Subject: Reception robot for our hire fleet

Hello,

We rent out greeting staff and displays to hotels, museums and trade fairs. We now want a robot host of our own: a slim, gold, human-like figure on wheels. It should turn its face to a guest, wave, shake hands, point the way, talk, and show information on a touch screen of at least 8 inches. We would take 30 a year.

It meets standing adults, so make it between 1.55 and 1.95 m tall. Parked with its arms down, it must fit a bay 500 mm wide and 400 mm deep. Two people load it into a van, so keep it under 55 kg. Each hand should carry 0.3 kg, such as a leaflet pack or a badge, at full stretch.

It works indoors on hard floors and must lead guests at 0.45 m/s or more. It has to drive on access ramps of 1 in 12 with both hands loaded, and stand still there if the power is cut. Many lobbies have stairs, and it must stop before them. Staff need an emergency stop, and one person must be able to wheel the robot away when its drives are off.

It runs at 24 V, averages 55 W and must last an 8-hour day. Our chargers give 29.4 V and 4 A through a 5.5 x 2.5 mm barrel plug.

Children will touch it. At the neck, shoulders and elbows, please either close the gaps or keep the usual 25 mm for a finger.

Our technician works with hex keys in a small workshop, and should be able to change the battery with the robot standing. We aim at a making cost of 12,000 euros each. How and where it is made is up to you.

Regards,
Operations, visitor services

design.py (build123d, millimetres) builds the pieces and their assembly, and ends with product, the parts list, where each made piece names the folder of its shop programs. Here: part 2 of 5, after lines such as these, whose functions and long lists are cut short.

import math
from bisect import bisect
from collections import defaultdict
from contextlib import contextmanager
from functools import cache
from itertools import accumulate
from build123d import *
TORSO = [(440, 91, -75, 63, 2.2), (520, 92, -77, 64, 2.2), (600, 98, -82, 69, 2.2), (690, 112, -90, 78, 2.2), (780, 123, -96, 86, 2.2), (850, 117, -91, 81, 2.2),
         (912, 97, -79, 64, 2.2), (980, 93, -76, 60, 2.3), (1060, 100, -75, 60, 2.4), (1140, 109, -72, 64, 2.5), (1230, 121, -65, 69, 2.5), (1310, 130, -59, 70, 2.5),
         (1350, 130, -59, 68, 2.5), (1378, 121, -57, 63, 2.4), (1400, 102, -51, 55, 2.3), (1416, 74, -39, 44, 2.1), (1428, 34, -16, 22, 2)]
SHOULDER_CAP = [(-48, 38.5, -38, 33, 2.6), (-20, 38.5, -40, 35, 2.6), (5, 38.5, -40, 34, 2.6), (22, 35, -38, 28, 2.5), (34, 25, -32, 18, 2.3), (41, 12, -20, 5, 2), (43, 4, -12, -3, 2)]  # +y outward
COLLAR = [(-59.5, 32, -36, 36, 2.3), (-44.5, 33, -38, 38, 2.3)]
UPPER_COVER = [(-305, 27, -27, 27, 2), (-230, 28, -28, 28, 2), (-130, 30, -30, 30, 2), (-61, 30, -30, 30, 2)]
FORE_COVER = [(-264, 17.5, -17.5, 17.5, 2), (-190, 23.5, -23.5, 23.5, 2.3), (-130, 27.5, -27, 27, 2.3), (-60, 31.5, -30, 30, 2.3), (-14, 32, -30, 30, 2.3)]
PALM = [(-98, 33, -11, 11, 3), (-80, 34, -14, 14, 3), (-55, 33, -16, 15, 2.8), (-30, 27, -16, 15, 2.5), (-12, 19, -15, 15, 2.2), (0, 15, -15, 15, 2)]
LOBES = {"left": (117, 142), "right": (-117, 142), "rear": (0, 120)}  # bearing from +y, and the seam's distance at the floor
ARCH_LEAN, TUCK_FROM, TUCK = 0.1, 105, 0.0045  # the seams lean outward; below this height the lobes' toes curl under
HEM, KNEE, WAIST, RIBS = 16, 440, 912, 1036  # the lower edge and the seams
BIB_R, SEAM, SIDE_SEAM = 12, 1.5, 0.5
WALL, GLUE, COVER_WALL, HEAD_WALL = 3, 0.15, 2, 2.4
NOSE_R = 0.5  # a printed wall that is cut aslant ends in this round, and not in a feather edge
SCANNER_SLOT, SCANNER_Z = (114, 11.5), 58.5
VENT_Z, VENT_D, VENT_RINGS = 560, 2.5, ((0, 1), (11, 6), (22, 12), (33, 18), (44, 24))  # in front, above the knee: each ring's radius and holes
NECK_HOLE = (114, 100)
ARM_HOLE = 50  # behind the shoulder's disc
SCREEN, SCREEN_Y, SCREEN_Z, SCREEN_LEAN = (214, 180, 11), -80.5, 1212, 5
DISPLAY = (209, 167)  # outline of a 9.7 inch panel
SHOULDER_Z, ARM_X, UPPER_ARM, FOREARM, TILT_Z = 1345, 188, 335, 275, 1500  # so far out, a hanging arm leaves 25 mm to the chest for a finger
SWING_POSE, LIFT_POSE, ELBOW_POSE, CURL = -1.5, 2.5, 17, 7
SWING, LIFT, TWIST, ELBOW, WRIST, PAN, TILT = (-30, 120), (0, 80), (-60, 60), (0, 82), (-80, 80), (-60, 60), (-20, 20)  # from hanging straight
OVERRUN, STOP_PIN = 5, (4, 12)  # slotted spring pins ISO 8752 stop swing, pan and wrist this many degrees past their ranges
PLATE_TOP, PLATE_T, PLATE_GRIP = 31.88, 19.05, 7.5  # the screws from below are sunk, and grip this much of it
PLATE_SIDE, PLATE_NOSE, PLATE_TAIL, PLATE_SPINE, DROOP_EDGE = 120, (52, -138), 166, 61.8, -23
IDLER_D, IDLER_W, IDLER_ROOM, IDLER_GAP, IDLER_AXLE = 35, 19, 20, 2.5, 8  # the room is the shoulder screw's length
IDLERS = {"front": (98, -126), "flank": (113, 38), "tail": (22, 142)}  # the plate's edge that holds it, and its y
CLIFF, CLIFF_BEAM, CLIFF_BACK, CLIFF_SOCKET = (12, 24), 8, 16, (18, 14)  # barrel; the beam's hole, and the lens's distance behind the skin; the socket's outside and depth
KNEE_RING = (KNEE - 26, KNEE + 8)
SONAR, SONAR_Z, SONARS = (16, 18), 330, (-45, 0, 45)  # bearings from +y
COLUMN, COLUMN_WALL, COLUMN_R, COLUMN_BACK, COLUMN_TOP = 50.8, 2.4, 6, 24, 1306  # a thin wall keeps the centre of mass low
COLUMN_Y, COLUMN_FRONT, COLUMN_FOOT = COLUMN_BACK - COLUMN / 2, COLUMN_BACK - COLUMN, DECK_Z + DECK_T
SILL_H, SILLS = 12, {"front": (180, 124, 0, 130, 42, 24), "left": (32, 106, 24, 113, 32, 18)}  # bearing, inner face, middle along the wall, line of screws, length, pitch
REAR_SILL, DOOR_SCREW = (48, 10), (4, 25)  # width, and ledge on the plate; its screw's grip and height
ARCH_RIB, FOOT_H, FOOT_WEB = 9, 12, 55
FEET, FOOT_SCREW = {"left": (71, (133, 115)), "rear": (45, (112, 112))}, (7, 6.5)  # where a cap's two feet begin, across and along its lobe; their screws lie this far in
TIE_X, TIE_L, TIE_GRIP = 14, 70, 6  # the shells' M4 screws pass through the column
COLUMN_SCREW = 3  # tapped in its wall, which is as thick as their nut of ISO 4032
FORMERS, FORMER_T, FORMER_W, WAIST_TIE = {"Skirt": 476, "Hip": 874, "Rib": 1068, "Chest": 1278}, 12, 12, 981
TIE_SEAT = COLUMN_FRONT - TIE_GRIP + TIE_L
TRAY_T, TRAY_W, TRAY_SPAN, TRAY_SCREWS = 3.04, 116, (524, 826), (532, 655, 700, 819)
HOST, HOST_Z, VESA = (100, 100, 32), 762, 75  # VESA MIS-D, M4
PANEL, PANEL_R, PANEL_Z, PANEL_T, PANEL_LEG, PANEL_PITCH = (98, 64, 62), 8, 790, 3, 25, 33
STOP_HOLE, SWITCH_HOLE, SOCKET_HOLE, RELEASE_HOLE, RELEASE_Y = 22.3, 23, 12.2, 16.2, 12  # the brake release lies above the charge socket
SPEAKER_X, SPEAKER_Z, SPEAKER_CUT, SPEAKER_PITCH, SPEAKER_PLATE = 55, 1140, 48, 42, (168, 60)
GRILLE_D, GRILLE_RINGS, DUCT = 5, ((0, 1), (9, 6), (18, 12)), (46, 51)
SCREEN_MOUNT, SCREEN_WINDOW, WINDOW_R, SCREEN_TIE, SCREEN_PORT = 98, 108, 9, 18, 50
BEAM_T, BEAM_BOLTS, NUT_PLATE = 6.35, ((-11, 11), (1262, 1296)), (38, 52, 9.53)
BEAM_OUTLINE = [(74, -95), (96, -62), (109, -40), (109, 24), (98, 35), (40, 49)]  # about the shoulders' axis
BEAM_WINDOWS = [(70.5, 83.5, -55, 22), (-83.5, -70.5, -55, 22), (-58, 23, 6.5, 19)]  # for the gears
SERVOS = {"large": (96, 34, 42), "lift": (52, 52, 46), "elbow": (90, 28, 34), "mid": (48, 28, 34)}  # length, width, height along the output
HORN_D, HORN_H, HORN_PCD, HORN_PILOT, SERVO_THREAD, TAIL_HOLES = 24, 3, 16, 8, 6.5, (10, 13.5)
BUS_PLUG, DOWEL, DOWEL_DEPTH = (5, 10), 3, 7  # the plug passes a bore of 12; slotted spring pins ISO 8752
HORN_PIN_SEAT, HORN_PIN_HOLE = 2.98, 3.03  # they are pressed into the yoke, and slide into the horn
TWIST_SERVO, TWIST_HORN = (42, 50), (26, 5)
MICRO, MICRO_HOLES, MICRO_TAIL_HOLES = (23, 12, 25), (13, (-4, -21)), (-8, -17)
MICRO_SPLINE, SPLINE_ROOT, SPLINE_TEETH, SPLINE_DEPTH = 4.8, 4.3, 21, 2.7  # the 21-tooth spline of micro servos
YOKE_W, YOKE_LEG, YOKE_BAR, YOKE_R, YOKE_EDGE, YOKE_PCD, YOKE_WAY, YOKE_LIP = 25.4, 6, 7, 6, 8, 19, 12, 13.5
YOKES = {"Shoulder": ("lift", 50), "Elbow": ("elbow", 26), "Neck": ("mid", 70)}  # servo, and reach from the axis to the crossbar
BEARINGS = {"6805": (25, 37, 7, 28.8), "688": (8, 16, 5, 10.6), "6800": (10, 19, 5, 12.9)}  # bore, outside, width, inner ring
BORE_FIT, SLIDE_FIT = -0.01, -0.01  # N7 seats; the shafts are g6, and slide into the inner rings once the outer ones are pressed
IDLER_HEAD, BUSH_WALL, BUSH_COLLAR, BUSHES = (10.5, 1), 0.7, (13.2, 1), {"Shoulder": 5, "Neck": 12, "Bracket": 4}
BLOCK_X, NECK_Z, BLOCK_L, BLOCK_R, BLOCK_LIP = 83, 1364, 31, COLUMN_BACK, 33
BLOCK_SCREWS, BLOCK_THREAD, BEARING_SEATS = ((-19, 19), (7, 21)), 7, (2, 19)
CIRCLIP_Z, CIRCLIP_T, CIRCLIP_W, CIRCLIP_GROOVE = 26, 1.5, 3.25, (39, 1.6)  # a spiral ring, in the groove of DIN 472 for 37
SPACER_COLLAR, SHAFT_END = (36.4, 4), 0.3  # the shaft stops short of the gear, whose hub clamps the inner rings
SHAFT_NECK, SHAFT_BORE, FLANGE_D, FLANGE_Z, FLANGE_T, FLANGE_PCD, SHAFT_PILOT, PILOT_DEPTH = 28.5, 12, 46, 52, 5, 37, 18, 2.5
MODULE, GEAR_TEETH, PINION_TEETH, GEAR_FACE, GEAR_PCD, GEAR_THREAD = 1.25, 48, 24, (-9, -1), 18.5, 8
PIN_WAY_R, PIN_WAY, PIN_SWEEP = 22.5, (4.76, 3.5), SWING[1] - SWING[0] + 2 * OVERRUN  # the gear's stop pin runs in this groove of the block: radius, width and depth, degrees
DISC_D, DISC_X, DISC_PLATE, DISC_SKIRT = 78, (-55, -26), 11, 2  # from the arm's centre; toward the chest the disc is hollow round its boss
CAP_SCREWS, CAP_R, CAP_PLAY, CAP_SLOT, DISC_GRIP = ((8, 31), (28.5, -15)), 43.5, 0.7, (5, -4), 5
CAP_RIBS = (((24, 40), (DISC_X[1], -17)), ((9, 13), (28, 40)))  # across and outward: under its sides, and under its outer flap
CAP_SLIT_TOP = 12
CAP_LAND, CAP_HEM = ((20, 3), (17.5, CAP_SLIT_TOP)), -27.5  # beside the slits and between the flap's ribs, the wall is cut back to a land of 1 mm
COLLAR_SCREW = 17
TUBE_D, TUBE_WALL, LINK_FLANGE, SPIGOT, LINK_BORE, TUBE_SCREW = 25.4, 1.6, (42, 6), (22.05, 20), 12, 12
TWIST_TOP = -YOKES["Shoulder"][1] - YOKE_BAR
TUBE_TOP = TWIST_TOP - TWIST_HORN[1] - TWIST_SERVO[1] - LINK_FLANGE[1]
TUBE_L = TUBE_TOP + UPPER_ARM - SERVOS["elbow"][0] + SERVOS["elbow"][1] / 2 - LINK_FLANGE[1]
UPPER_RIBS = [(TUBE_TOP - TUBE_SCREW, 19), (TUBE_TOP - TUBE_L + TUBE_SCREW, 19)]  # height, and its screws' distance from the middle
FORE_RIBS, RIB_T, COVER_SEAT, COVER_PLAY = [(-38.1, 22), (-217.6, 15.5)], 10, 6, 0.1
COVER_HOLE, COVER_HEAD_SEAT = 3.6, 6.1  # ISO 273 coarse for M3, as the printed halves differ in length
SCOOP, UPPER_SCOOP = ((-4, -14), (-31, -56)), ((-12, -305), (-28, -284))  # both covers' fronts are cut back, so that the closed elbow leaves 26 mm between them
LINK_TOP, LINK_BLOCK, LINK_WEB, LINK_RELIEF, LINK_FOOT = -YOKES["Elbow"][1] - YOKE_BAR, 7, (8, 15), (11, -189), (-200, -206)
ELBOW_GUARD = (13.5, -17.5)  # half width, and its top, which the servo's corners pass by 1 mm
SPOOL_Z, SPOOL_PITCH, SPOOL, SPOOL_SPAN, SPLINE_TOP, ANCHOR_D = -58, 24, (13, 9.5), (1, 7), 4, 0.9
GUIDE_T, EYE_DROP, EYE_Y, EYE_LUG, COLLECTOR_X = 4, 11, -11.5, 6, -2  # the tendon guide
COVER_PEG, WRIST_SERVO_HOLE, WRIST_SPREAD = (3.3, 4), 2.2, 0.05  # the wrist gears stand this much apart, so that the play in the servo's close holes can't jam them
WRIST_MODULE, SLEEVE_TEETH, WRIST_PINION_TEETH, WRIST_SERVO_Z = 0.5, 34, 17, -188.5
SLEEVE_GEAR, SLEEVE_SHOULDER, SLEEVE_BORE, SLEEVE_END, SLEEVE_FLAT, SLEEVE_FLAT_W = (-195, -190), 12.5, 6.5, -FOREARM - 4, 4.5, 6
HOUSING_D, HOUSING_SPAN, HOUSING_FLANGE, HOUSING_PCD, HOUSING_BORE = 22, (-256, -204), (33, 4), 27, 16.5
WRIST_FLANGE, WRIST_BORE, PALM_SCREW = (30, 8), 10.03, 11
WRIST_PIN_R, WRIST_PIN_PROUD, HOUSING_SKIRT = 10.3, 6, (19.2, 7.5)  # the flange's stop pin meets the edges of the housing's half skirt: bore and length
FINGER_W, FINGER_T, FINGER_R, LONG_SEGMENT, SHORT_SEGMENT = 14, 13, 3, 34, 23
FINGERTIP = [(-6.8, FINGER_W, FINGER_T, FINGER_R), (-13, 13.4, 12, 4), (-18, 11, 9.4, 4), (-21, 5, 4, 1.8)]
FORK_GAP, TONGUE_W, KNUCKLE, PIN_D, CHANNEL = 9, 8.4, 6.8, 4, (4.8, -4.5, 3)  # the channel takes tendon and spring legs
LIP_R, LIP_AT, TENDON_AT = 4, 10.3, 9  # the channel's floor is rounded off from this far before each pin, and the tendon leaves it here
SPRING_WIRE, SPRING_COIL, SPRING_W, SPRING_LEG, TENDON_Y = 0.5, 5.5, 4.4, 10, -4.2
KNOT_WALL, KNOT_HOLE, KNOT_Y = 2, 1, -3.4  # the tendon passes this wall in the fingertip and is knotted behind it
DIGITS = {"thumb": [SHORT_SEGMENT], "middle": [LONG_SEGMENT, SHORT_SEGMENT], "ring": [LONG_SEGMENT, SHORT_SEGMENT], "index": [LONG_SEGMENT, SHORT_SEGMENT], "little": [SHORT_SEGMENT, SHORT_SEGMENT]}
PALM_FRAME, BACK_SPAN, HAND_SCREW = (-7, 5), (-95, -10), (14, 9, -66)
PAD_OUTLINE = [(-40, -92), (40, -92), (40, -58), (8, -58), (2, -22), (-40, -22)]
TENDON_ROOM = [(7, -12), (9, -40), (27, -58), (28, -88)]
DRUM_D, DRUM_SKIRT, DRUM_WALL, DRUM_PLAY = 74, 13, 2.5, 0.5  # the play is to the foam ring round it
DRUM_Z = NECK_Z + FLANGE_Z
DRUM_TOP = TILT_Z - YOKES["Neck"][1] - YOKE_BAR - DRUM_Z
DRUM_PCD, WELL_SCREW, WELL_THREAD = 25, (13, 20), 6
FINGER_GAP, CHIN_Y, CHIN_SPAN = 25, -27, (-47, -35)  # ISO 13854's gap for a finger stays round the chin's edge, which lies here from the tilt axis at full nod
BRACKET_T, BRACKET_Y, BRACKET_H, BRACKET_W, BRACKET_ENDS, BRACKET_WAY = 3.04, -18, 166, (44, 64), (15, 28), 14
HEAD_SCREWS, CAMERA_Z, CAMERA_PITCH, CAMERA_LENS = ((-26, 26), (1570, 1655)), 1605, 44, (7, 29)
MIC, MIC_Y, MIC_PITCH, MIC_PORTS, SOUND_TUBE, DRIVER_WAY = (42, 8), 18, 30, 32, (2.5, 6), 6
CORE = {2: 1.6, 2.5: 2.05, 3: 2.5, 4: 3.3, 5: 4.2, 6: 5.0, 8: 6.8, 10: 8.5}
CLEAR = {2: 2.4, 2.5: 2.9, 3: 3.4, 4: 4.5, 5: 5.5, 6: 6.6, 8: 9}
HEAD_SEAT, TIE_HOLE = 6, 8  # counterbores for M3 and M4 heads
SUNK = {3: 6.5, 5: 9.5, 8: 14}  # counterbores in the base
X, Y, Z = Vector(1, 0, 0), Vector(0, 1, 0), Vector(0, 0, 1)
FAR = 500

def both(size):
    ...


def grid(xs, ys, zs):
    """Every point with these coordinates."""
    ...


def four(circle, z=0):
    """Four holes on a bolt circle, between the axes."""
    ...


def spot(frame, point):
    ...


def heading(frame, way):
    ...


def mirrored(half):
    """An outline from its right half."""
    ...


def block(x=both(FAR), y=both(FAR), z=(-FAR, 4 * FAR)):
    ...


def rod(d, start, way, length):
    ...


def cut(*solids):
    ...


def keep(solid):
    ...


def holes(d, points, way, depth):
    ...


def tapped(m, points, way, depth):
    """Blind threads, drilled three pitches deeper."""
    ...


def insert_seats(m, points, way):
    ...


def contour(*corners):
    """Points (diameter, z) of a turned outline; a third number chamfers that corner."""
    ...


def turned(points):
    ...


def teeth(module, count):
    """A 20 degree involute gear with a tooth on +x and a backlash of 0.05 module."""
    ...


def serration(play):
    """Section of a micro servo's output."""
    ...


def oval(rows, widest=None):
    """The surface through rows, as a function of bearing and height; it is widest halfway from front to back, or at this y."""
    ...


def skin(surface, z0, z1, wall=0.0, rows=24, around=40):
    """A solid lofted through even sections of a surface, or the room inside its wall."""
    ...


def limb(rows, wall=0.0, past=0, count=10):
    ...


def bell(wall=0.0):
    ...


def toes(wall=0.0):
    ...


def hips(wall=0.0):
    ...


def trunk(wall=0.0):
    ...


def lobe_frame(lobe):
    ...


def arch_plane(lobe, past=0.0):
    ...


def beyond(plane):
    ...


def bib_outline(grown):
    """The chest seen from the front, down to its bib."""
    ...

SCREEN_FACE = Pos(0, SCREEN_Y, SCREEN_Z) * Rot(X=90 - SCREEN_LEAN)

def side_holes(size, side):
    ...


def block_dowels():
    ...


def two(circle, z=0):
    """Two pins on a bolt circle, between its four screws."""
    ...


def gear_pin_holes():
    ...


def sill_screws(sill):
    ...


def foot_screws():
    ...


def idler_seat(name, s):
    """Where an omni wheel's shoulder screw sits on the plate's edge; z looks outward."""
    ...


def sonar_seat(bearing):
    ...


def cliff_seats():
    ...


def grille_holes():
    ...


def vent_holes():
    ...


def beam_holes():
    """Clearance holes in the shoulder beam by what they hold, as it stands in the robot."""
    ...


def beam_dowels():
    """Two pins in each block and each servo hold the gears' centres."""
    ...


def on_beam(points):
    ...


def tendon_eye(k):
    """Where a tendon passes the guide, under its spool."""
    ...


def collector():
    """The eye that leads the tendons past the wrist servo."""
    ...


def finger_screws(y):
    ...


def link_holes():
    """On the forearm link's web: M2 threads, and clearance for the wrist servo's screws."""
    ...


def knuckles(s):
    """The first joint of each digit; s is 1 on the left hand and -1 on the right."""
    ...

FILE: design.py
@cache
def make_rear_panel():
    wide, high, face = PANEL
    with BuildPart() as panel:
        with BuildSketch(Plane.XY.offset(face)):
            RectangleRounded(wide, high, PANEL_R)
        extrude(amount=-14)
        with BuildSketch(Plane.XY.offset(face - PANEL_T)):
            RectangleRounded(wide - 2 * PANEL_T, high - 2 * PANEL_T, PANEL_R - PANEL_T)
        extrude(amount=-14, mode=Mode.SUBTRACT)
        with BuildSketch():  # two legs reach the column
            with Locations(*grid(0, both(PANEL_LEG), 0)):
                SlotOverall(34, 13)
        extrude(amount=face - PANEL_T)
        holes(HEAD_SEAT + 1, grid(0, both(PANEL_LEG), 8), Z, face)
        holes(CLEAR[COLUMN_SCREW], grid(0, both(PANEL_LEG), 0), Z, face)
        for x, y, d in ((0, 0, STOP_HOLE), (PANEL_PITCH, 0, SWITCH_HOLE), (-PANEL_PITCH, -RELEASE_Y, SOCKET_HOLE), (-PANEL_PITCH, RELEASE_Y, RELEASE_HOLE)):
            holes(d, [(x, y, face)], -Z, PANEL_T)
    return panel.part


def speaker_screws():
    return [p + x * X for x in both(SPEAKER_X) for p in grid(both(SPEAKER_PITCH / 2), both(SPEAKER_PITCH / 2), 0)]


@cache
def make_speaker_plate():
    with BuildPart() as plate:
        with BuildSketch():
            RectangleRounded(*SPEAKER_PLATE, 6)
            with Locations(*grid(both(SPEAKER_X), 0, 0)):
                Circle(SPEAKER_CUT / 2, mode=Mode.SUBTRACT)
        extrude(amount=TRAY_T)
        holes(CLEAR[COLUMN_SCREW], grid(0, both(SPEAKER_PITCH / 2), 0), Z, TRAY_T)
        holes(3, speaker_screws(), Z, TRAY_T)
    return plate.part


@cache
def make_speaker_duct():
    """Glued behind the grilles, it closes on the speakers' gaskets: the body is their box."""
    face = COLUMN_BACK + TRAY_T + 2
    with BuildPart() as duct:
        add([rod(DUCT[1], p, Y, FAR) for p in grid(both(SPEAKER_X), face, SPEAKER_Z)])
        add(block(both(SPEAKER_X), (face + 6, FAR), (SPEAKER_Z - 1.5, SPEAKER_Z + 1.5)))
        holes(DUCT[0], grid(both(SPEAKER_X), face, SPEAKER_Z), Y, FAR)
        keep(trunk(WALL + GLUE))
    return duct.part


@cache
def make_screen_housing():
    wide, high, deep = SCREEN
    with BuildPart() as housing:
        with BuildSketch():
            RectangleRounded(wide, high, 4)
        extrude(amount=-deep)
        with BuildSketch():
            RectangleRounded(*(size + 0.8 for size in DISPLAY), 1.5)
        extrude(amount=WALL - deep, mode=Mode.SUBTRACT)
        cut(block(both(SCREEN_PORT / 2), both(SCREEN_PORT / 2)))
        holes(CLEAR[4], grid(both(VESA / 2), both(VESA / 2), -deep), Z, WALL)
    return housing.part


def screen_ties(y):
    return grid(both(TIE_X), y, (SCREEN_Z - SCREEN_TIE, SCREEN_Z + SCREEN_TIE))


@cache
def make_screen_mount():
    half, back, rim = SCREEN_MOUNT / 2, -SCREEN[2], COLUMN_FRONT - 12
    with BuildPart() as mount:
        add(block(both(half), (rim, 2 * SCREEN_Y), (SCREEN_Z - half, SCREEN_Z + half)))
        cut(block(both(half - WALL), z=(SCREEN_Z - half + WALL, SCREEN_Z + half - WALL)) & SCREEN_FACE * block(z=(-FAR, back - WALL)))
        cut(SCREEN_FACE * block(z=(back, FAR)), SCREEN_FACE * block(both(SCREEN_PORT / 2), both(SCREEN_PORT / 2), (back - 2 * WALL, 0)))
        add([block(both(half), (COLUMN_FRONT, rim - 3), (SCREEN_Z + z - 5, SCREEN_Z + z + 5)) for z in both(SCREEN_TIE)])  # bars on the column
        holes(CLEAR[4], [spot(SCREEN_FACE, p) for p in grid(both(VESA / 2), both(VESA / 2), back)], heading(SCREEN_FACE, -Z), WALL)
        insert_seats(4, screen_ties(COLUMN_FRONT), -Y)
    return mount.part


def well_screws(z):
    return grid(both(WELL_SCREW[0]), WELL_SCREW[1], z)


@cache
def make_shoulder_beam():
    with BuildPart() as beam:
        with BuildSketch() as face:
            Polygon(*mirrored(BEAM_OUTLINE), align=None)
            fillet(face.vertices(), 6)
            for x0, x1, y0, y1 in BEAM_WINDOWS:
                with Locations(((x0 + x1) / 2, (y0 + y1) / 2)):
                    RectangleRounded(x1 - x0, y1 - y0, 1.5, mode=Mode.SUBTRACT)
        extrude(amount=BEAM_T)
        for m, points in beam_holes().values():
            holes(CLEAR[m], on_beam(points), Z, BEAM_T)
        holes(DOWEL, on_beam([p for pairs in beam_dowels().values() for pair in pairs for p in pair]), Z, BEAM_T)
    return beam.part


# ================================================================ shells of the body, each built where it stands

def cliff_beam(seat):
    return seat * rod(CLIFF_BEAM, (0, 0, -CLIFF_BACK), Z, 2 * CLIFF_BACK)


@cache
def make_base_cover():
    with BuildPart() as cover:
        add(bell())
        keep(block(z=(HEM, KNEE - SEAM / 2)))
        cut(bell(WALL))
        for lobe in LOBES:
            cut(beyond(arch_plane(lobe, -SEAM / 2)))
        with BuildSketch(Plane.XZ):
            with Locations((0, SCANNER_Z)):
                SlotOverall(*SCANNER_SLOT)
        extrude(amount=FAR, mode=Mode.SUBTRACT)
        cut(*[sonar_seat(bearing) * rod(SONAR[0], (0, 0, 3), -Z, 10) for bearing in SONARS])
        cut(*map(cliff_beam, cliff_seats()))
    return cover.part


def on_arch(lobe):
    """The lobe caps and their ribs are built lying on their arch."""
    return Location(arch_plane(lobe, SEAM / 2))


def lobe_cap(lobe):
    down = on_arch(lobe).inverse()
    with BuildPart() as cap:
        add(down * toes() & block(z=(0, FAR)))
        keep(down * block(z=(HEM, FAR)))
        cut(down * toes(WALL))
        if lobe == "rear":  # it is the battery's door
            cut(down * rod(SUNK[5], (0, PLATE_TAIL, DOOR_SCREW[1]), Y, FAR))
    return cap.part


def arch_rib(lobe):
    """Glued into a cap's rim. Its two webbed feet stand on the base plate's horns; in front, one is hollowed over the omni wheel."""
    (across, starts), rim = FEET[lobe], LOBES[lobe][1] + SEAM + ARCH_LEAN * (PLATE_TOP + FOOT_WEB)
    down = on_arch(lobe).inverse()
    frame, feet = down * lobe_frame(lobe), []
    for s, along in zip(both(1), starts):
        with BuildSketch(Plane.YZ) as side:
            Polygon((along, PLATE_TOP), (FAR, PLATE_TOP), (FAR, PLATE_TOP + FOOT_WEB), (rim, PLATE_TOP + FOOT_WEB), (along, PLATE_TOP + FOOT_H), align=None)
        feet.append(frame * Solid.extrude(side.sketch.face().moved(Pos(s * across, 0, 0)), s * FAR * X))
    root = (down * toes(WALL + 0.7) & block(z=(0, ARCH_RIB))).solid()
    tail = Solid.extrude(root.faces().sort_by(Axis.Z)[0], heading(frame, -35 * Y))  # straight, to slide in under the base cover
    with BuildPart() as rib:
        add(down * toes(WALL + GLUE) & block(z=(0, ARCH_RIB)))
        keep(down * block(z=(PLATE_TOP, FAR)))
        cut(down * toes(2 * WALL + 2))
        add([part & foot for foot in feet for part in (root, tail)])
        if lobe != "rear":
            insert_seats(5, [spot(down, p + PLATE_TOP * Z) for p in foot_screws()], heading(down, Z))
            cut(down * idler_seat("front", 1) * rod(IDLER_D + 2 * IDLER_GAP, (0, 0, -IDLER_GAP), Z, IDLER_ROOM))
    return rib.part


def mirror_of(piece):
    with BuildPart() as other:
        add(mirror(piece, Plane.YZ, mode=Mode.PRIVATE))
    return other.part


@cache
def make_left_lobe_cap():
    return lobe_cap("left")


@cache
def make_right_lobe_cap():
    return mirror_of(make_left_lobe_cap())


@cache
def make_rear_lobe_cap():
    return lobe_cap("rear")


@cache
def make_left_arch_rib():
    return arch_rib("left")


@cache
def make_right_arch_rib():
    return mirror_of(make_left_arch_rib())


@cache
def make_rear_arch_rib():
    return arch_rib("rear")


def sill(name):
    bearing, face, middle, _, long, _ = SILLS[name]
    with BuildPart() as bar:
        add(block((middle - long / 2, middle + long / 2), (face, FAR), (PLATE_TOP, PLATE_TOP + SILL_H)))
        keep(Rot(Z=bearing) * bell(WALL + GLUE))
        insert_seats(5, [spot(Rot(Z=bearing), p + PLATE_TOP * Z) for p in sill_screws(name)], Z)
    return bar.part


@cache
def make_front_sill():
    return sill("front")


@cache
def make_left_sill():
    return sill("left")


@cache
def make_right_sill():
    return mirror_of(make_left_sill())


@cache
def make_rear_sill():
    """Glued into the rear cap's toe, it lies on the base plate's tail and takes the door's screw."""
    (wide, ledge), (grip, z), top = REAR_SILL, DOOR_SCREW, PLATE_TOP + SILL_H
    with BuildPart() as bar:
        add([block(both(wide / 2), (PLATE_TAIL, FAR), (HEM + 2, top)), block(both(IDLERS["tail"][0] - 1), (PLATE_TAIL - ledge, PLATE_TAIL), (PLATE_TOP, top))])
        keep(toes(WALL + GLUE))
        holes(CLEAR[5], [(0, PLATE_TAIL, z)], Y, FAR)
        holes(SUNK[5], [(0, PLATE_TAIL + grip, z)], Y, FAR)
    return bar.part


@cache
def make_knee_ring():
    """Glued into the base cover, with pins through the beams' holes, it backs the knee's seam; its four sockets aim the cliff sensors."""
    outside, deep = CLIFF_SOCKET
    with BuildPart() as ring:
        add(bell(WALL + GLUE))
        keep(block(z=KNEE_RING))
        cut(bell(2 * WALL))
        for seat in cliff_seats():
            add(seat * rod(outside, (0, 0, CLIFF_BACK), -Z, 2 * CLIFF_BACK + deep) & bell(1.5 * WALL) & block(z=(KNEE_RING[0], FAR)))
            cut(seat * rod(CLIFF[0], (0, 0, -CLIFF_BACK), -Z, deep + 1), cliff_beam(seat))
    return ring.part


def ties(y, z):
    return grid(both(TIE_X), y, z)


def shell_half(body, side, z0, z1):
    """A formed half of the body: side is -1 in front and 1 behind."""
    add(body())
    keep(block(y=(side * SIDE_SEAM / 2, side * FAR), z=(z0, z1)))
    cut(body(WALL))


def neck_outline(grown, z):
    with BuildSketch(Plane.XY.offset(z)) as outline:
        SlotOverall(*(size + 2 * grown for size in NECK_HOLE))
    return outline.sketch


def neck_and_arm_holes():
    extrude(neck_outline(0, NECK_Z), FAR, mode=Mode.SUBTRACT)
    holes(ARM_HOLE, [(-FAR / 2, 0, SHOULDER_Z)], X, FAR)


@cache
def make_hip_front():
    with BuildPart() as shell:
        shell_half(hips, -1, KNEE + SEAM / 2, WAIST - SEAM / 2)
        holes(VENT_D, vent_holes(), -Y, FAR)
    return shell.part


@cache
def make_hip_back():
    with BuildPart() as shell:
        shell_half(hips, 1, KNEE + SEAM / 2, WAIST - SEAM / 2)
        with BuildSketch(Plane.XZ):  # window for the rear panel
            with Locations((0, PANEL_Z)):
                RectangleRounded(PANEL[0] + 2 * SEAM, PANEL[1] + 2 * SEAM, PANEL_R + SEAM)
        extrude(amount=-FAR, mode=Mode.SUBTRACT)
        holes(TIE_HOLE, ties(0, (FORMERS["Skirt"], FORMERS["Hip"])), Y, FAR)
    return shell.part


@cache
def make_chest():
    with BuildPart() as shell:
        shell_half(trunk, -1, WAIST, TILT_Z)
        extrude(Plane.XZ * bib_outline(-SEAM / 2), FAR, both=True, mode=Mode.INTERSECT)
        with BuildSketch(Plane.XZ):  # window behind the screen
            with Locations((0, SCREEN_Z)):
                RectangleRounded(SCREEN_WINDOW, SCREEN_WINDOW, WINDOW_R)
        extrude(amount=FAR, mode=Mode.SUBTRACT)
        neck_and_arm_holes()
    return shell.part


@cache
def make_back():
    with BuildPart() as shell:
        shell_half(trunk, 1, RIBS + SEAM / 2, TILT_Z)
        neck_and_arm_holes()
        holes(TIE_HOLE, ties(0, (FORMERS["Rib"], FORMERS["Chest"])), Y, FAR)
        holes(GRILLE_D, grille_holes(), Y, FAR)
    return shell.part


def spoke(body, side, z, seat):
    """A bar from a shell to the column. The front ones take inserts, the rear ones the screws' heads."""
    add(block(both(TIE_X + 8), (seat, side * FAR), (z - FORMER_T / 2, z + FORMER_T / 2)) & body)
    if side < 0:
        insert_seats(4, ties(seat, z), -Y)
    else:
        holes(CLEAR[4], ties(seat, z), Y, FAR)
        holes(TIE_HOLE, ties(TIE_SEAT, z), Y, FAR)


def waist(side):
    with BuildPart() as shell:
        add(trunk() & block(z=(WAIST + SEAM / 2, RIBS - SEAM / 2)))
        if side < 0:
            extrude(Plane.XZ * bib_outline(SEAM / 2), FAR, both=True, mode=Mode.SUBTRACT)
        add(trunk(WALL + 0.7) & block(z=(WAIST - 5, RIBS + 6)))  # lips behind the seams
        keep(block(y=(0, side * FAR)))
        cut(trunk(WALL + 2.5))
        spoke(trunk(WALL + 1.5), side, WAIST_TIE, COLUMN_FRONT if side < 0 else COLUMN_BACK)
    return shell.part


@cache
def make_waist_front():
    return waist(-1)


@cache
def make_waist_back():
    return waist(1)


def former(name, side):
    z = FORMERS[name]
    body = hips if z < WAIST else trunk
    with BuildPart() as rib:
        add(block(y=(side * 8, side * FAR), z=(z - FORMER_T / 2, z + FORMER_T / 2)))
        keep(body(WALL + GLUE))
        cut(skin(oval(TORSO, 0), z - 2 * FORMER_T, z + 2 * FORMER_T, WALL + FORMER_W, 4))
        spoke(body(WALL + FORMER_W / 2), side, z, COLUMN_FRONT if side < 0 else COLUMN_BACK + BEAM_T * (name == "Chest"))
    return rib.part


@cache
def make_skirt_former_front():
    return former("Skirt", -1)


@cache
def make_skirt_former_back():
    return former("Skirt", 1)


@cache
def make_hip_former_front():
    return former("Hip", -1)


@cache
def make_hip_former_back():
    return former("Hip", 1)


@cache
def make_rib_former_front():
    return former("Rib", -1)


@cache
def make_rib_former_back():
    return former("Rib", 1)


@cache
def make_chest_former_front():
    return former("Chest", -1)


@cache
def make_chest_former_back():
    return former("Chest", 1)


# ================================================================ geared shaft of shoulders and neck

def pin_way():
    """The middle line of the stop pin's groove."""
    arc = PIN_SWEEP - math.degrees((PIN_WAY[0] - STOP_PIN[0]) / PIN_WAY_R)
    return Edge.make_circle(PIN_WAY_R, start_angle=270 - arc / 2, end_angle=270 + arc / 2)


@cache
def make_bearing_block():
    seat, lip = BEARINGS["6805"][1] + BORE_FIT, BEARING_SEATS[0]
    with BuildPart() as housing:
        with BuildSketch():
            Circle(BLOCK_R)
            Rectangle(2 * BLOCK_R, BLOCK_R, align=(Align.CENTER, Align.MIN))
        extrude(amount=BLOCK_L)
        revolve(turned(contour((0, 0), (BLOCK_LIP, 0), (BLOCK_LIP, lip), (seat, lip), (seat, BLOCK_L - 0.5), (seat + 1, BLOCK_L), (0, BLOCK_L))), Axis.Z, mode=Mode.SUBTRACT)
        holes(CIRCLIP_GROOVE[0], [(0, 0, CIRCLIP_Z)], Z, CIRCLIP_GROOVE[1])
        tapped(4, grid(BLOCK_SCREWS[0], BLOCK_R, BLOCK_SCREWS[1]), -Y, BLOCK_THREAD)
        holes(DOWEL, block_dowels(), -Y, DOWEL_DEPTH)
        tapped(3, well_screws(BLOCK_L), -Z, WELL_THREAD)
        with BuildSketch():
            SlotArc(pin_way(), PIN_WAY[0])
        extrude(amount=PIN_WAY[1], mode=Mode.SUBTRACT)
    return housing.part


def spacer_profile():
    bore, _, width, _ = BEARINGS["6805"]
    long = BEARING_SEATS[1] - BEARING_SEATS[0] - width
    collar, low, high = SPACER_COLLAR[0], (long - SPACER_COLLAR[1]) / 2, (long + SPACER_COLLAR[1]) / 2  # it centres the spacer in the block until the shaft comes
    return contour((bore + 0.1, 0, 0.5), (SHAFT_NECK, 0), (SHAFT_NECK, low), (collar, low), (collar, high), (SHAFT_NECK, high), (SHAFT_NECK, long), (bore + 0.1, long, 0.5))


@cache
def make_bearing_spacer():
    with BuildPart() as spacer:
        revolve(turned(spacer_profile()), Axis.Z)
    return spacer.part


def shaft_profile():
    seat, under, pilot = BEARINGS["6805"][0] + SLIDE_FIT, FLANGE_Z - FLANGE_T, SHAFT_PILOT - 0.03
    return contour((SHAFT_BORE, SHAFT_END, 0.5), (seat, SHAFT_END, 0.5), (seat, CIRCLIP_Z), (SHAFT_NECK, CIRCLIP_Z), (SHAFT_NECK, under), (FLANGE_D, under, 0.5), (FLANGE_D, FLANGE_Z, 0.5),
                   (pilot, FLANGE_Z), (pilot, FLANGE_Z + 2, 0.5), (SHAFT_BORE, FLANGE_Z + 2, 0.5))


@cache
def make_hollow_shaft():
    with BuildPart() as shaft:
        revolve(turned(shaft_profile()), Axis.Z)
        holes(CLEAR[4], four(FLANGE_PCD, FLANGE_Z), -Z, FLANGE_T)
        tapped(3, four(GEAR_PCD, SHAFT_END), Z, GEAR_THREAD)
        holes(DOWEL, two(GEAR_PCD, SHAFT_END), Z, GEAR_THREAD)
    return shaft.part


def gear_profile():
    tip, socket, (low, high), hub = MODULE * (GEAR_TEETH + 2), BEARINGS["6805"][0] + 0.04, GEAR_FACE, BEARING_SEATS[0]
    return contour((SHAFT_BORE, low, 0.5), (tip, low), (tip, high), (SHAFT_NECK, high), (SHAFT_NECK, hub), (socket, hub, 0.3), (socket, 0), (SHAFT_BORE, 0))


def toothed(profile, module, count, span):
    """A turned blank with teeth over this span."""
    revolve(turned(profile), Axis.Z)
    gaps = Face(Wire.make_circle(module * (count / 2 + 2)), [teeth(module, count).outer_wire()])
    extrude(Pos(0, 0, span[0]) * gaps, span[1] - span[0], dir=Z, mode=Mode.SUBTRACT)


@cache
def make_gear():
    with BuildPart() as gear:
        toothed(gear_profile(), MODULE, GEAR_TEETH, GEAR_FACE)
        holes(CLEAR[3], four(GEAR_PCD), -Z, -GEAR_FACE[0])
        holes(DOWEL, two(GEAR_PCD), -Z, -GEAR_FACE[0])
        holes(STOP_PIN[0], gear_pin_holes(), Z, GEAR_FACE[1] - GEAR_FACE[0])
    return gear.part

def pinion_profile():
    tip, wide = MODULE * (PINION_TEETH + 2), GEAR_FACE[1] - GEAR_FACE[0]
    return contour((HORN_PILOT, 0, 0.3), (tip, 0), (tip, wide), (HORN_PILOT, wide))


@cache
def make_pinion():
    wide = GEAR_FACE[1] - GEAR_FACE[0]
    with BuildPart() as pinion:
        toothed(pinion_profile(), MODULE, PINION_TEETH, (0, wide))
        holes(CLEAR[3], four(HORN_PCD), Z, wide)
        holes(DOWEL, two(HORN_PCD), Z, wide)
    return pinion.part


# ================================================================ yokes: the servo's axis is z and its horn is at +z

def yoke_sizes(name):
    """The legs' inner and outer faces, and the crossbar's."""
    size, reach = YOKES[name]
    inner = SERVOS[size][2] / 2 + HORN_H
    return inner, inner + YOKE_LEG, -reach, -reach - YOKE_BAR


def crossbar_holes(name, y):
    return [Vector(p.X, y, p.Y) for p in four(DRUM_PCD if name == "Neck" else YOKE_PCD)]


def yoke_side(name):
    inner, outer, top, bottom = yoke_sizes(name)
    with BuildSketch(Plane.YZ) as side:
        Polygon((YOKE_W / 2, outer), (bottom, outer), (bottom, -outer), (YOKE_W / 2, -outer), (YOKE_W / 2, -inner), (top, -inner), (top, inner), (YOKE_W / 2, inner), align=None)
        fillet(side.vertices().group_by(Axis.X)[1], YOKE_R)
        fillet(side.vertices().group_by(Axis.X)[0], YOKE_EDGE)
    return side.sketch


def chin_room():
    low, high = CHIN_SPAN
    with BuildSketch() as room:
        with Locations((CHIN_Y, (low + high) / 2)):
            SlotCenterToCenter(high - low, 2 * FINGER_GAP, rotation=90)
    return room.sketch


def yoke(name):
    inner, outer, top, bottom = yoke_sizes(name)
    seat, width = BEARINGS["688"][1] + BORE_FIT, BEARINGS["688"][2]
    with BuildPart() as fork:
        extrude(yoke_side(name), YOKE_W / 2, both=True)
        with BuildSketch():
            Circle(YOKE_W / 2)
            Rectangle(YOKE_W, -bottom, align=(Align.CENTER, Align.MAX))
        extrude(amount=outer, both=True, mode=Mode.INTERSECT)
        holes(HORN_PILOT, [(0, 0, inner)], Z, YOKE_LEG)
        holes(CLEAR[3], four(HORN_PCD, inner), Z, YOKE_LEG)
        with Locations(*two(HORN_PCD, outer)):
            CounterSinkHole(HORN_PIN_SEAT / 2, HORN_PIN_SEAT / 2 + 0.3, YOKE_LEG, 90)
        revolve(turned([(0, -outer), (seat + 0.6, -outer), (seat, 0.3 - outer), (seat, width - outer), (YOKE_LIP, width - outer), (YOKE_LIP, -inner), (0, -inner)]), Axis.Z, mode=Mode.SUBTRACT)
        holes(YOKE_WAY, [(0, bottom, 0)], Y, YOKE_BAR)
        holes(CLEAR[3], crossbar_holes(name, bottom), Y, YOKE_BAR)
        if name == "Shoulder":
            holes(3, grid(0, bottom, both(COLLAR_SCREW)), Y, YOKE_BAR + 1)
        if name == "Neck":  # its legs are hollowed behind the chin
            extrude(chin_room(), outer, both=True, mode=Mode.SUBTRACT)
    return fork.part


@cache
def make_shoulder_yoke():
    return yoke("Shoulder")


@cache
def make_elbow_yoke():
    return yoke("Elbow")


@cache
def make_neck_yoke():
    return yoke("Neck")


def idler_profile():
    d, long = BEARINGS["688"][0] - 0.01, HORN_H + YOKE_LEG
    return contour((4.2, 0), (d, 0, 0.3), (d, long), (IDLER_HEAD[0], long), (IDLER_HEAD[0], long + IDLER_HEAD[1]), (4.2, long + IDLER_HEAD[1]))


@cache
def make_idler_bush():
    with BuildPart() as bush:
        revolve(turned(idler_profile()), Axis.Z)
    return bush.part


# ================================================================ shoulder and upper arm

FLANGE_SEAT = BLOCK_X + FLANGE_Z - ARM_X  # from the arm's centre
LIFT_SERVO = Rot(X=-90)


def bracket_holes():
    """From the chest's side: the shaft's threads, and the heads' seats for the lift servo and for the cap."""
    return ([Vector(FLANGE_SEAT, p.X, p.Y) for p in four(FLANGE_PCD)], [spot(LIFT_SERVO, p) - DISC_GRIP * X for p in side_holes("lift", -1)],
            [p for y, z in CAP_SCREWS for p in grid(DISC_X[1] - 6, both(y), z)])


@cache
def make_shoulder_bracket():
    flange, servo, cap = bracket_holes()
    hollow = DISC_X[1] - DISC_X[0] - DISC_PLATE
    with BuildPart() as bracket:
        add(rod(DISC_D, (DISC_X[0], 0, 0), X, DISC_X[1] - DISC_X[0]))
        cut(rod(DISC_D - 2 * DISC_SKIRT, (DISC_X[0], 0, 0), X, hollow) - rod(FLANGE_D, (DISC_X[0], 0, 0), X, hollow))
        holes(FLANGE_D + 1, [(FLANGE_SEAT, 0, 0)], -X, FAR)
        holes(SHAFT_PILOT, [(FLANGE_SEAT, 0, 0)], X, PILOT_DEPTH)
        holes(SHAFT_BORE, [(FLANGE_SEAT, 0, 0)], X, FAR)
        tapped(4, flange, X, 9)
        holes(CLEAR[3], servo + cap, X, FAR)
        holes(HEAD_SEAT, servo + cap, -X, FAR)
    return bracket.part


@cache
def make_shoulder_cap():
    inner, outer, _, _ = yoke_sizes("Shoulder")
    low, high, shape = SHOULDER_CAP[0][0], SHOULDER_CAP[-1][0], oval(SHOULDER_CAP)
    with BuildPart() as cap:
        add(skin(shape, low, high, 0, 16, 24))
        cut(skin(shape, low - 2, high, COVER_WALL, 16, 24))
        keep(block(y=(DISC_X[1] + 0.5, FAR)))
        core, (boss_x, boss_z) = skin(shape, low, high, COVER_WALL / 2, 16, 24), CAP_SCREWS[0]
        add(core & block(both(boss_x + 5), (DISC_X[1], DISC_X[1] + 8), (boss_z - 4, FAR)))
        add([core & block([s * x for x in across], outward) for across, outward in CAP_RIBS for s in both(1)])
        keep(rod(2 * CAP_R, (-FAR / 2, 0, 0), X, FAR) + block(y=(-FAR, 0), z=(0, FAR)))  # the collar swings round it, below and outside
        for s in both(1):  # slits for the yoke as the arm lifts, too narrow for a finger
            cut(block((s * (inner - CAP_PLAY), s * (outer + CAP_PLAY)), (0, FAR), (-FAR, CAP_SLIT_TOP)))
            with BuildSketch(Plane.YZ.offset(s * outer)):
                Polygon((CAP_LAND[0][0], -CAP_R), *CAP_LAND, (CAP_R, CAP_SLIT_TOP), (CAP_R, -CAP_R), align=None)
            extrude(amount=CAP_R, dir=s * X, mode=Mode.SUBTRACT)
        cut(block(both(CAP_RIBS[1][0][0]), (0, FAR), (-FAR, CAP_HEM)))
        cut(block(both(CAP_SLOT[0] / 2), (0, FAR), (-FAR, CAP_SLOT[1])))  # the cable follows the yoke in this slot
        insert_seats(3, [p for x, z in CAP_SCREWS for p in grid(both(x), DISC_X[1], z)], Y)
    return cap.part


@cache
def make_arm_collar():
    with BuildPart() as collar:
        add(limb(COLLAR, count=2))
        cut(limb(COLLAR, COVER_WALL, 2, 2) & block(z=(TWIST_TOP, 0)))
        holes(TWIST_HORN[0] + 1, [(0, 0, TWIST_TOP)], -Z, FAR)
        holes(CLEAR[3], grid(0, both(COLLAR_SCREW), TWIST_TOP), -Z, FAR)
    return collar.part


def link_flange_holes(z=0):
    return grid(both(TAIL_HOLES[1]), both(TAIL_HOLES[0]), z)


def link_flange_profile():
    (d, t), (spigot, long) = LINK_FLANGE, SPIGOT
    return contour((LINK_BORE, 0, 0.5), (d, 0, 0.5), (d, t, 0.5), (spigot, t), (spigot, t + long, 0.8), (LINK_BORE, t + long, 0.5))


@cache
def make_link_flange():
    with BuildPart() as flange:
        revolve(turned(link_flange_profile()), Axis.Z)
        holes(CLEAR[3], link_flange_holes(), Z, LINK_FLANGE[1])
        holes(4, [(0, 0, LINK_FLANGE[1] + TUBE_SCREW)], Y, FAR)
    return flange.part


@cache
def make_arm_tube():
    with BuildPart() as tube:
        with BuildSketch():
            Circle(TUBE_D / 2)
            Circle(TUBE_D / 2 - TUBE_WALL, mode=Mode.SUBTRACT)
        extrude(amount=TUBE_L)
        holes(CLEAR[4], grid(0, 0, (TUBE_SCREW, TUBE_L - TUBE_SCREW)), Y, FAR)
    return tube.part


def cover_screws(ribs, y):
    return [p for z, x in ribs for p in grid(both(x), y, z)]


def cover_half(rows, ribs, side):
    """Half of a limb's cover, with two ribs that close round the link: side is -1 in front and 1 behind."""
    add(limb(rows))
    keep(block(y=(0, side * FAR)))
    room = limb(rows, COVER_WALL, 2)
    cut(*room.cut(*[block(z=(z - RIB_T / 2, z + RIB_T / 2)) for z, _ in ribs]).solids())
    if side < 0:
        insert_seats(3, cover_screws(ribs, 0), -Y)
    else:
        holes(COVER_HOLE, cover_screws(ribs, 0), Y, FAR)
        holes(COVER_HEAD_SEAT, cover_screws(ribs, COVER_SEAT), Y, FAR)


def upper_arm_cover(side):
    with BuildPart() as cover:
        cover_half(UPPER_COVER, UPPER_RIBS, side)
        holes(TUBE_D + 2 * COVER_PLAY, [(0, 0, TUBE_TOP)], -Z, TUBE_L)
        if side > 0:
            holes(8, grid(0, 0, [z for z, _ in UPPER_RIBS]), Y, TUBE_D / 2 + 3)  # keyed on the tube's screws
        else:
            with BuildSketch(Plane.YZ):
                Polygon(*UPPER_SCOOP, (UPPER_SCOOP[1][0], UPPER_SCOOP[0][1]), align=None)
            extrude(amount=FAR, both=True, mode=Mode.SUBTRACT)
    return cover.part


@cache
def make_upper_arm_front():
    return upper_arm_cover(-1)


@cache
def make_upper_arm_back():
    return upper_arm_cover(1)


# ================================================================ forearm and wrist, built from the elbow's axis

PEG_AT = Vector(0, -YOKE_W / 2, LINK_TOP - LINK_BLOCK / 2)


@cache
def make_forearm_link():
    (face, back), (thin, step), (foot, end), front = LINK_WEB, LINK_RELIEF, LINK_FOOT, -YOKE_W / 2
    threads, clear = link_holes()
    with BuildPart() as link:
        with BuildSketch(Plane.YZ):
            Polygon((back, LINK_TOP), (front, LINK_TOP), (front, LINK_TOP - LINK_BLOCK), (face, LINK_TOP - LINK_BLOCK), (face, step), (thin, step), (thin, foot), (front, foot), (front, end), (back, end), align=None)
        extrude(amount=YOKE_W / 2, both=True)
        holes(2, threads, Y, back - face)
        holes(WRIST_SERVO_HOLE, clear, Y, back - face)
        holes(3, four(YOKE_PCD, LINK_TOP), -Z, LINK_BLOCK - 1)
        holes(CORE[3], four(YOKE_PCD, LINK_TOP), -Z, LINK_BLOCK + 1)
        holes(COVER_PEG[0], [PEG_AT], Y, COVER_PEG[1])
        holes(HOUSING_D, [(0, 0, end)], Z, foot - end)
        holes(2.5, four(HOUSING_PCD, end), Z, foot - end)
    return link.part


@cache
def make_elbow_guard():
    """Plugged into the yoke's crossbar, it leaves no room for a finger under the elbow's servo."""
    (half, top), bar = ELBOW_GUARD, LINK_TOP + YOKE_BAR
    with BuildPart() as guard:
        add(block(both(half), both(YOKE_W / 2), (bar, top)))
        add(rod(YOKE_WAY + 0.05, (0, 0, bar), -Z, YOKE_BAR - 2))  # a press fit
        holes(HEAD_SEAT + 0.4, four(YOKE_PCD, bar), Z, 2.2)  # over the screws' heads
    return guard.part


def forearm_cover(side):
    with BuildPart() as cover:
        cover_half(FORE_COVER, FORE_RIBS, side)
        cut(block(both(YOKE_W / 2 + COVER_PLAY), (-YOKE_W / 2 - COVER_PLAY, LINK_WEB[1] + COVER_PLAY), (LINK_TOP, SPOOL_Z)))
        holes(HOUSING_D + 2 * COVER_PLAY, [(0, 0, HOUSING_SPAN[0])], Z, HOUSING_SPAN[1] - HOUSING_SPAN[0])
        if side < 0:
            with BuildSketch(Plane.YZ):
                Polygon(SCOOP[0], (SCOOP[0][0], 0), (SCOOP[1][0], 0), SCOOP[1], align=None)
            extrude(amount=FAR, both=True, mode=Mode.SUBTRACT)
            scoop = cover.edges().filter_by_position(Axis.Z, SCOOP[1][1], FORE_RIBS[0][0] - RIB_T)
            fillet(scoop.sort_by(Axis.Z)[-1], NOSE_R)
            add(rod(COVER_PEG[0] - 0.3, PEG_AT - Y, Y, COVER_PEG[1]))  # keys the cover on the link
        else:
            holes(11, [(0, LINK_WEB[1] + 5, LINK_TOP)], -Z, 2 * RIB_T)  # cable way
    return cover.part


@cache
def make_forearm_front():
    return forearm_cover(-1)


@cache
def make_forearm_back():
    return forearm_cover(1)


@cache
def make_tendon_guide():
    """Clamps the finger servos to the link, and leads each tendon square off its spool and clear of the others."""
    half, face, last = MICRO[2] / 2, LINK_WEB[0] - MICRO[1], collector()
    eyes = [(tendon_eye(k), math.copysign(half + 1, tendon_eye(k).X), 2) for k in range(len(DIGITS))] + [(last, last.X, 3)]
    with BuildPart() as guide:
        add(block(both(half), (face, face - GUIDE_T), (LINK_TOP - LINK_BLOCK - 1, last.Z + EYE_LUG / 2)))
        add(block((-half, last.X + EYE_LUG / 2), (face, face - GUIDE_T), (last.Z + EYE_LUG / 2, last.Z - EYE_LUG / 2)))
        for eye, root, d in eyes:
            foot = Vector(root, face - (d + 4) / 2 - 0.1)
            with BuildSketch(Plane.XY.offset(eye.Z)):
                SlotCenterPoint((foot + Vector(eye.X, eye.Y)) / 2, foot, d + 4)
            extrude(amount=EYE_LUG / 2, both=True)
            flared = contour((0, -EYE_LUG / 2), (d + 1.6, -EYE_LUG / 2), (d, -1), (d, 1), (d + 1.6, EYE_LUG / 2), (0, EYE_LUG / 2))
            revolve(Pos(eye) * turned(flared), Axis(eye, Z), mode=Mode.SUBTRACT)
        holes(CLEAR[2], finger_screws(face), -Y, GUIDE_T)
    return guide.part


def spline_socket():
    """Broached for the micro servo's output."""
    extrude(Pos(0, 0, SPOOL_SPAN[0]) * Face(Wire.make_polygon(serration(0.04))), SPLINE_DEPTH, dir=Z, mode=Mode.SUBTRACT)


def spool_profile():
    (rim, core), (low, high), socket = SPOOL, SPOOL_SPAN, SPLINE_ROOT
    return contour((socket, low, 0.3), (rim, low), (rim, low + 1), (core, low + 1), (core, high - 1), (rim, high - 1), (rim, high), (2.2, high), (2.2, SPLINE_TOP), (socket, SPLINE_TOP))


def tendon_anchor():
    return Vector(SPOOL[1] / 2 + 0.5, 0, SPOOL_SPAN[1])


@cache
def make_spool():
    with BuildPart() as spool:
        revolve(turned(spool_profile()), Axis.Z)
        spline_socket()
        holes(ANCHOR_D, [tendon_anchor()], -Z, 1)  # the tendon is knotted here, after two dead turns
    return spool.part


def wrist_pinion_profile():
    tip, (low, high), socket = WRIST_MODULE * (WRIST_PINION_TEETH + 2), SPOOL_SPAN, SPLINE_ROOT
    return contour((socket, low, 0.3), (tip, low), (tip, high), (2.2, high), (2.2, SPLINE_TOP), (socket, SPLINE_TOP))


@cache
def make_wrist_pinion():
    with BuildPart() as pinion:
        toothed(wrist_pinion_profile(), WRIST_MODULE, WRIST_PINION_TEETH, SPOOL_SPAN)
        spline_socket()
    return pinion.part


def sleeve_profile():
    tip, seat, (low, high) = WRIST_MODULE * (SLEEVE_TEETH + 2), BEARINGS["6800"][0] + SLIDE_FIT, SLEEVE_GEAR
    return contour((SLEEVE_BORE, SLEEVE_END, 0.5), (seat, SLEEVE_END, 0.4), (seat, HOUSING_SPAN[1]), (SLEEVE_SHOULDER, HOUSING_SPAN[1]), (SLEEVE_SHOULDER, low), (tip, low), (tip, high), (SLEEVE_BORE, high, 1))


SET_SCREW_Z = WRIST_FLANGE[1] / 2 - FOREARM


@cache
def make_wrist_sleeve():
    with BuildPart() as sleeve:
        toothed(sleeve_profile(), WRIST_MODULE, SLEEVE_TEETH, SLEEVE_GEAR)
        cut(block(y=(SLEEVE_FLAT, FAR), z=(SET_SCREW_Z - SLEEVE_FLAT_W / 2, SET_SCREW_Z + SLEEVE_FLAT_W / 2)))
    return sleeve.part


def housing_profile():
    (low, high), (rim, t), d = HOUSING_SPAN, HOUSING_FLANGE, HOUSING_D - 0.04
    seat, width, (skirt, long) = BEARINGS["6800"][1] + BORE_FIT, BEARINGS["6800"][2], HOUSING_SKIRT
    return contour((seat, low + 0.3), (skirt, low), (skirt, low - long, 0.3), (d, low - long), (d, LINK_FOOT[1] - t), (rim, LINK_FOOT[1] - t), (rim, LINK_FOOT[1]), (d, LINK_FOOT[1]), (d, high, 0.3), (seat, high, 0.3),
                   (seat, high - width), (HOUSING_BORE, high - width), (HOUSING_BORE, low + width), (seat, low + width))


SKIRT_EDGE = STOP_PIN[0] / 2 - WRIST_PIN_R * math.cos(math.radians(WRIST[1] + OVERRUN))


@cache
def make_wrist_housing():
    with BuildPart() as housing:
        revolve(turned(housing_profile()), Axis.Z)
        holes(CLEAR[2.5], four(HOUSING_PCD, LINK_FOOT[1]), -Z, HOUSING_FLANGE[1])
        cut(block(x=(-FAR, SKIRT_EDGE), z=(-FAR, HOUSING_SPAN[0])))
    return housing.part


def wrist_flange_profile():
    (d, t), bore, top = WRIST_FLANGE, WRIST_BORE, HOUSING_SPAN[0] + FOREARM
    return contour((bore, 0), (d, 0, 0.5), (d, t, 0.5), (SLEEVE_SHOULDER, t), (SLEEVE_SHOULDER, top), (bore, top, 0.3))


@cache
def make_wrist_flange():
    with BuildPart() as flange:
        revolve(turned(wrist_flange_profile()), Axis.Z)
        holes(CLEAR[3], grid(0, both(PALM_SCREW), 0), Z, WRIST_FLANGE[1])
        holes(4, [(0, 0, WRIST_FLANGE[1] / 2)], X, FAR)
        holes(STOP_PIN[0], [-WRIST_PIN_R * X], Z, WRIST_FLANGE[1])
    return flange.part


# ================================================================ hand

def fork_side(long):
    """Side view of a joint's two cheeks and of this length above its pin. Their square backs stop the finger as it opens."""
    r = FINGER_T / 2
    with BuildSketch(Plane.YZ) as side:
        Circle(r)
        Rectangle(FINGER_T, long, align=(Align.CENTER, Align.MIN))
        Rectangle(r, KNUCKLE, rotation=-CURL, align=(Align.MIN, Align.MAX))
    return side.sketch


def channel(z0, z1):
    return block(both(CHANNEL[0] / 2), CHANNEL[1:], (z0, z1))


def lip(end):
    """What is taken off the channel's floor, above or below a pin, for the tendon to bend round."""
    y = CHANNEL[1] - LIP_R
    return block(both(CHANNEL[0] / 2), (y, CHANNEL[1]), (0, end * LIP_AT)) - rod(2 * LIP_R, (-FINGER_W, y, end * LIP_AT), X, 2 * FINGER_W)


def open_fork(at, long):
    cut(at * Rot(X=-CURL) * block(both(FORK_GAP / 2), both(FINGER_T), (-FINGER_T, KNUCKLE)), at * channel(0, long), at * rod(PIN_D - 0.04, (-FINGER_W / 2 - 1, 0, 0), X, FINGER_W + 2))
    cut(at * lip(1))


def tongue():
    """A segment's upper end: two leaves with the spring between them."""
    add([rod(FINGER_T, (-TONGUE_W / 2, 0, 0), X, TONGUE_W), block(both(TONGUE_W / 2), both(FINGER_T / 2), (-KNUCKLE, 0))])
    cut(block(both(CHANNEL[0] / 2), z=(-3.5, FINGER_T)), rod(PIN_D + 0.25, (-FINGER_W, 0, 0), X, 2 * FINGER_W))
    cut(lip(-1))


def segment(long):
    with BuildPart() as bone:
        extrude(Pos(0, 0, -long) * fork_side(long - KNUCKLE), FINGER_W / 2, both=True)
        with BuildSketch():
            RectangleRounded(FINGER_W, FINGER_T, FINGER_R)
        extrude(amount=-2 * long, mode=Mode.INTERSECT)
        tongue()
        open_fork(Pos(0, 0, -long), long)
    return bone.part


@cache
def make_long_segment():
    return segment(LONG_SEGMENT)


@cache
def make_short_segment():
    return segment(SHORT_SEGMENT)


@cache
def make_fingertip():
    end = FINGERTIP[1][0]
    with BuildPart() as tip:
        for z, wide, thick, r in FINGERTIP:
            with BuildSketch(Plane.XY.offset(z)):
                RectangleRounded(wide, thick, r)
        loft()
        tongue()
        cut(channel(SPRING_LEG * -1.1, 0), block(both(CHANNEL[0] / 2), (CHANNEL[1] + 0.5, FINGER_T), (end - 2, end + 2.2)))  # the tendon's knot lies under the nail
        add(block(both(CHANNEL[0] / 2), (CHANNEL[1], 0), (-LIP_AT - KNOT_WALL, -LIP_AT)))
        holes(KNOT_HOLE, [(0, KNOT_Y, -LIP_AT)], -Z, KNOT_WALL)
    return tip.part


@cache
def palm_body(wall=0.0):
    return limb(PALM, wall)


def pad_room(grown):
    with BuildSketch(Plane.XZ.offset(-PALM_FRAME[0])) as outline:
        Polygon(*PAD_OUTLINE, align=None)
        fillet(outline.vertices(), 5)
        offset(amount=grown)
    return outline.sketch


@cache
def make_left_palm():
    joints = knuckles(1)
    with BuildPart() as palm:
        add(palm_body())
        cut(block(y=(PALM_FRAME[1], FAR), z=BACK_SPAN))
        extrude(pad_room(0.3), FAR, mode=Mode.SUBTRACT)
        for name, at in joints.items():
            extrude(at * fork_side(22 if name == "thumb" else 9), FINGER_W / 2, both=True)
        with BuildSketch(Plane.XZ.offset(-PALM_FRAME[0])) as room:
            Polygon(*mirrored(TENDON_ROOM[::-1]), align=None)
            fillet(room.vertices(), 4)
        extrude(amount=-FINGER_T * 2, mode=Mode.SUBTRACT)
        for name, at in joints.items():
            open_fork(at, 28 if name == "thumb" else 20)
        holes(BEARINGS["6800"][0] + 0.3, [(0, 0, 0)], -Z, 4.5)  # on the sleeve's end
        holes(SLEEVE_BORE + 1, [(0, 0, 0)], -Z, 16)
        insert_seats(3, grid(both(PALM_SCREW), 0, 0), -Z)
    return palm.part


@cache
def make_right_palm():
    return mirror_of(make_left_palm())


def hand_screws(y):
    return grid(both(HAND_SCREW[0]), y, HAND_SCREW[2])


@cache
def make_left_palm_pad():
    with BuildPart() as pad:
        extrude(pad_room(-0.1), FAR)
        keep(palm_body())
        insert_seats(3, hand_screws(PALM_FRAME[0]), -Y)
    return pad.part


@cache
def make_right_palm_pad():
    return mirror_of(make_left_palm_pad())


@cache
def make_hand_back():
    low, high = BACK_SPAN
    with BuildPart() as back:
        add(palm_body())
        keep(block(y=(PALM_FRAME[1], FAR), z=(low + 0.3, high - 0.3)))
        cut(palm_body(COVER_WALL) & block(z=(low + 2.5, high - 2.5)).cut(*[rod(8, p, Y, FAR) for p in hand_screws(0)]))
        add([rod(6, p, Y, PALM_FRAME[1] - PALM_FRAME[0]) for p in hand_screws(PALM_FRAME[0])])  # posts down to the pad
        holes(CLEAR[3], hand_screws(PALM_FRAME[0]), Y, FAR)
        holes(HEAD_SEAT, hand_screws(HAND_SCREW[1]), Y, FAR)
    return back.part


# ================================================================ neck and head

def drum_profile():
    inside = DRUM_D - 2 * DRUM_WALL
    return contour((inside, -DRUM_SKIRT), (DRUM_D, -DRUM_SKIRT, 0.5), (DRUM_D, DRUM_TOP, 3), (YOKE_WAY, DRUM_TOP), (YOKE_WAY, PILOT_DEPTH), (SHAFT_PILOT, PILOT_DEPTH), (SHAFT_PILOT, 0, 0.3), (inside, 0))


@cache
def make_neck_drum():
    with BuildPart() as drum:
        revolve(turned(drum_profile()), Axis.Z)
        holes(4, four(FLANGE_PCD), Z, DRUM_TOP)
        holes(3, four(DRUM_PCD), Z, DRUM_TOP)
    return drum.part


@cache
def make_neck_well():
    floor = NECK_Z + BLOCK_L
    with BuildPart() as well:
        extrude(neck_outline(-SEAM, floor), DRUM_D)
        keep(trunk())
        extrude(neck_outline(-SEAM - COVER_WALL, floor + WALL), DRUM_D, mode=Mode.SUBTRACT)
        inside = extrude(neck_outline(-SEAM - COVER_WALL / 2, floor + 2 * WALL), DRUM_D, mode=Mode.PRIVATE)
        fillet([edge for edge in well.edges() if all(inside.is_inside(end) for end in edge.vertices())], NOSE_R)
        holes(SHAFT_NECK + 3, [(0, 0, floor)], Z, WALL)
        holes(CLEAR[3], well_screws(floor), Z, WALL)  # under the drum
    return well.part


@cache
def make_neck_ring():
    """Foam, glued into the neck well: it closes the gap round the drum to a finger."""
    floor = NECK_Z + BLOCK_L + WALL
    with BuildPart() as foam:
        extrude(neck_outline(-SEAM - COVER_WALL - GLUE, floor), DRUM_Z + DRUM_TOP - 3 - floor)
        keep(trunk())
        holes(DRUM_D + 2 * DRUM_PLAY, [(0, 0, floor)], Z, DRUM_D)
    return foam.part


def bracket_front():
    """The head bracket's upright seen from the front."""
    narrow, wide = (w / 2 for w in BRACKET_W)
    return mirrored([(narrow, 0), (narrow, 15), (wide, 25), (wide, BRACKET_H - 35), (narrow, BRACKET_H - 25), (narrow, BRACKET_H)])


def head_screws(y):
    return grid(HEAD_SCREWS[0], y, HEAD_SCREWS[1])


def camera_screws(y):
    return grid(both(CAMERA_PITCH / 2), y, CAMERA_Z)


def mic_screws(z):
    return grid(both(MIC_PITCH / 2), MIC_Y, z)
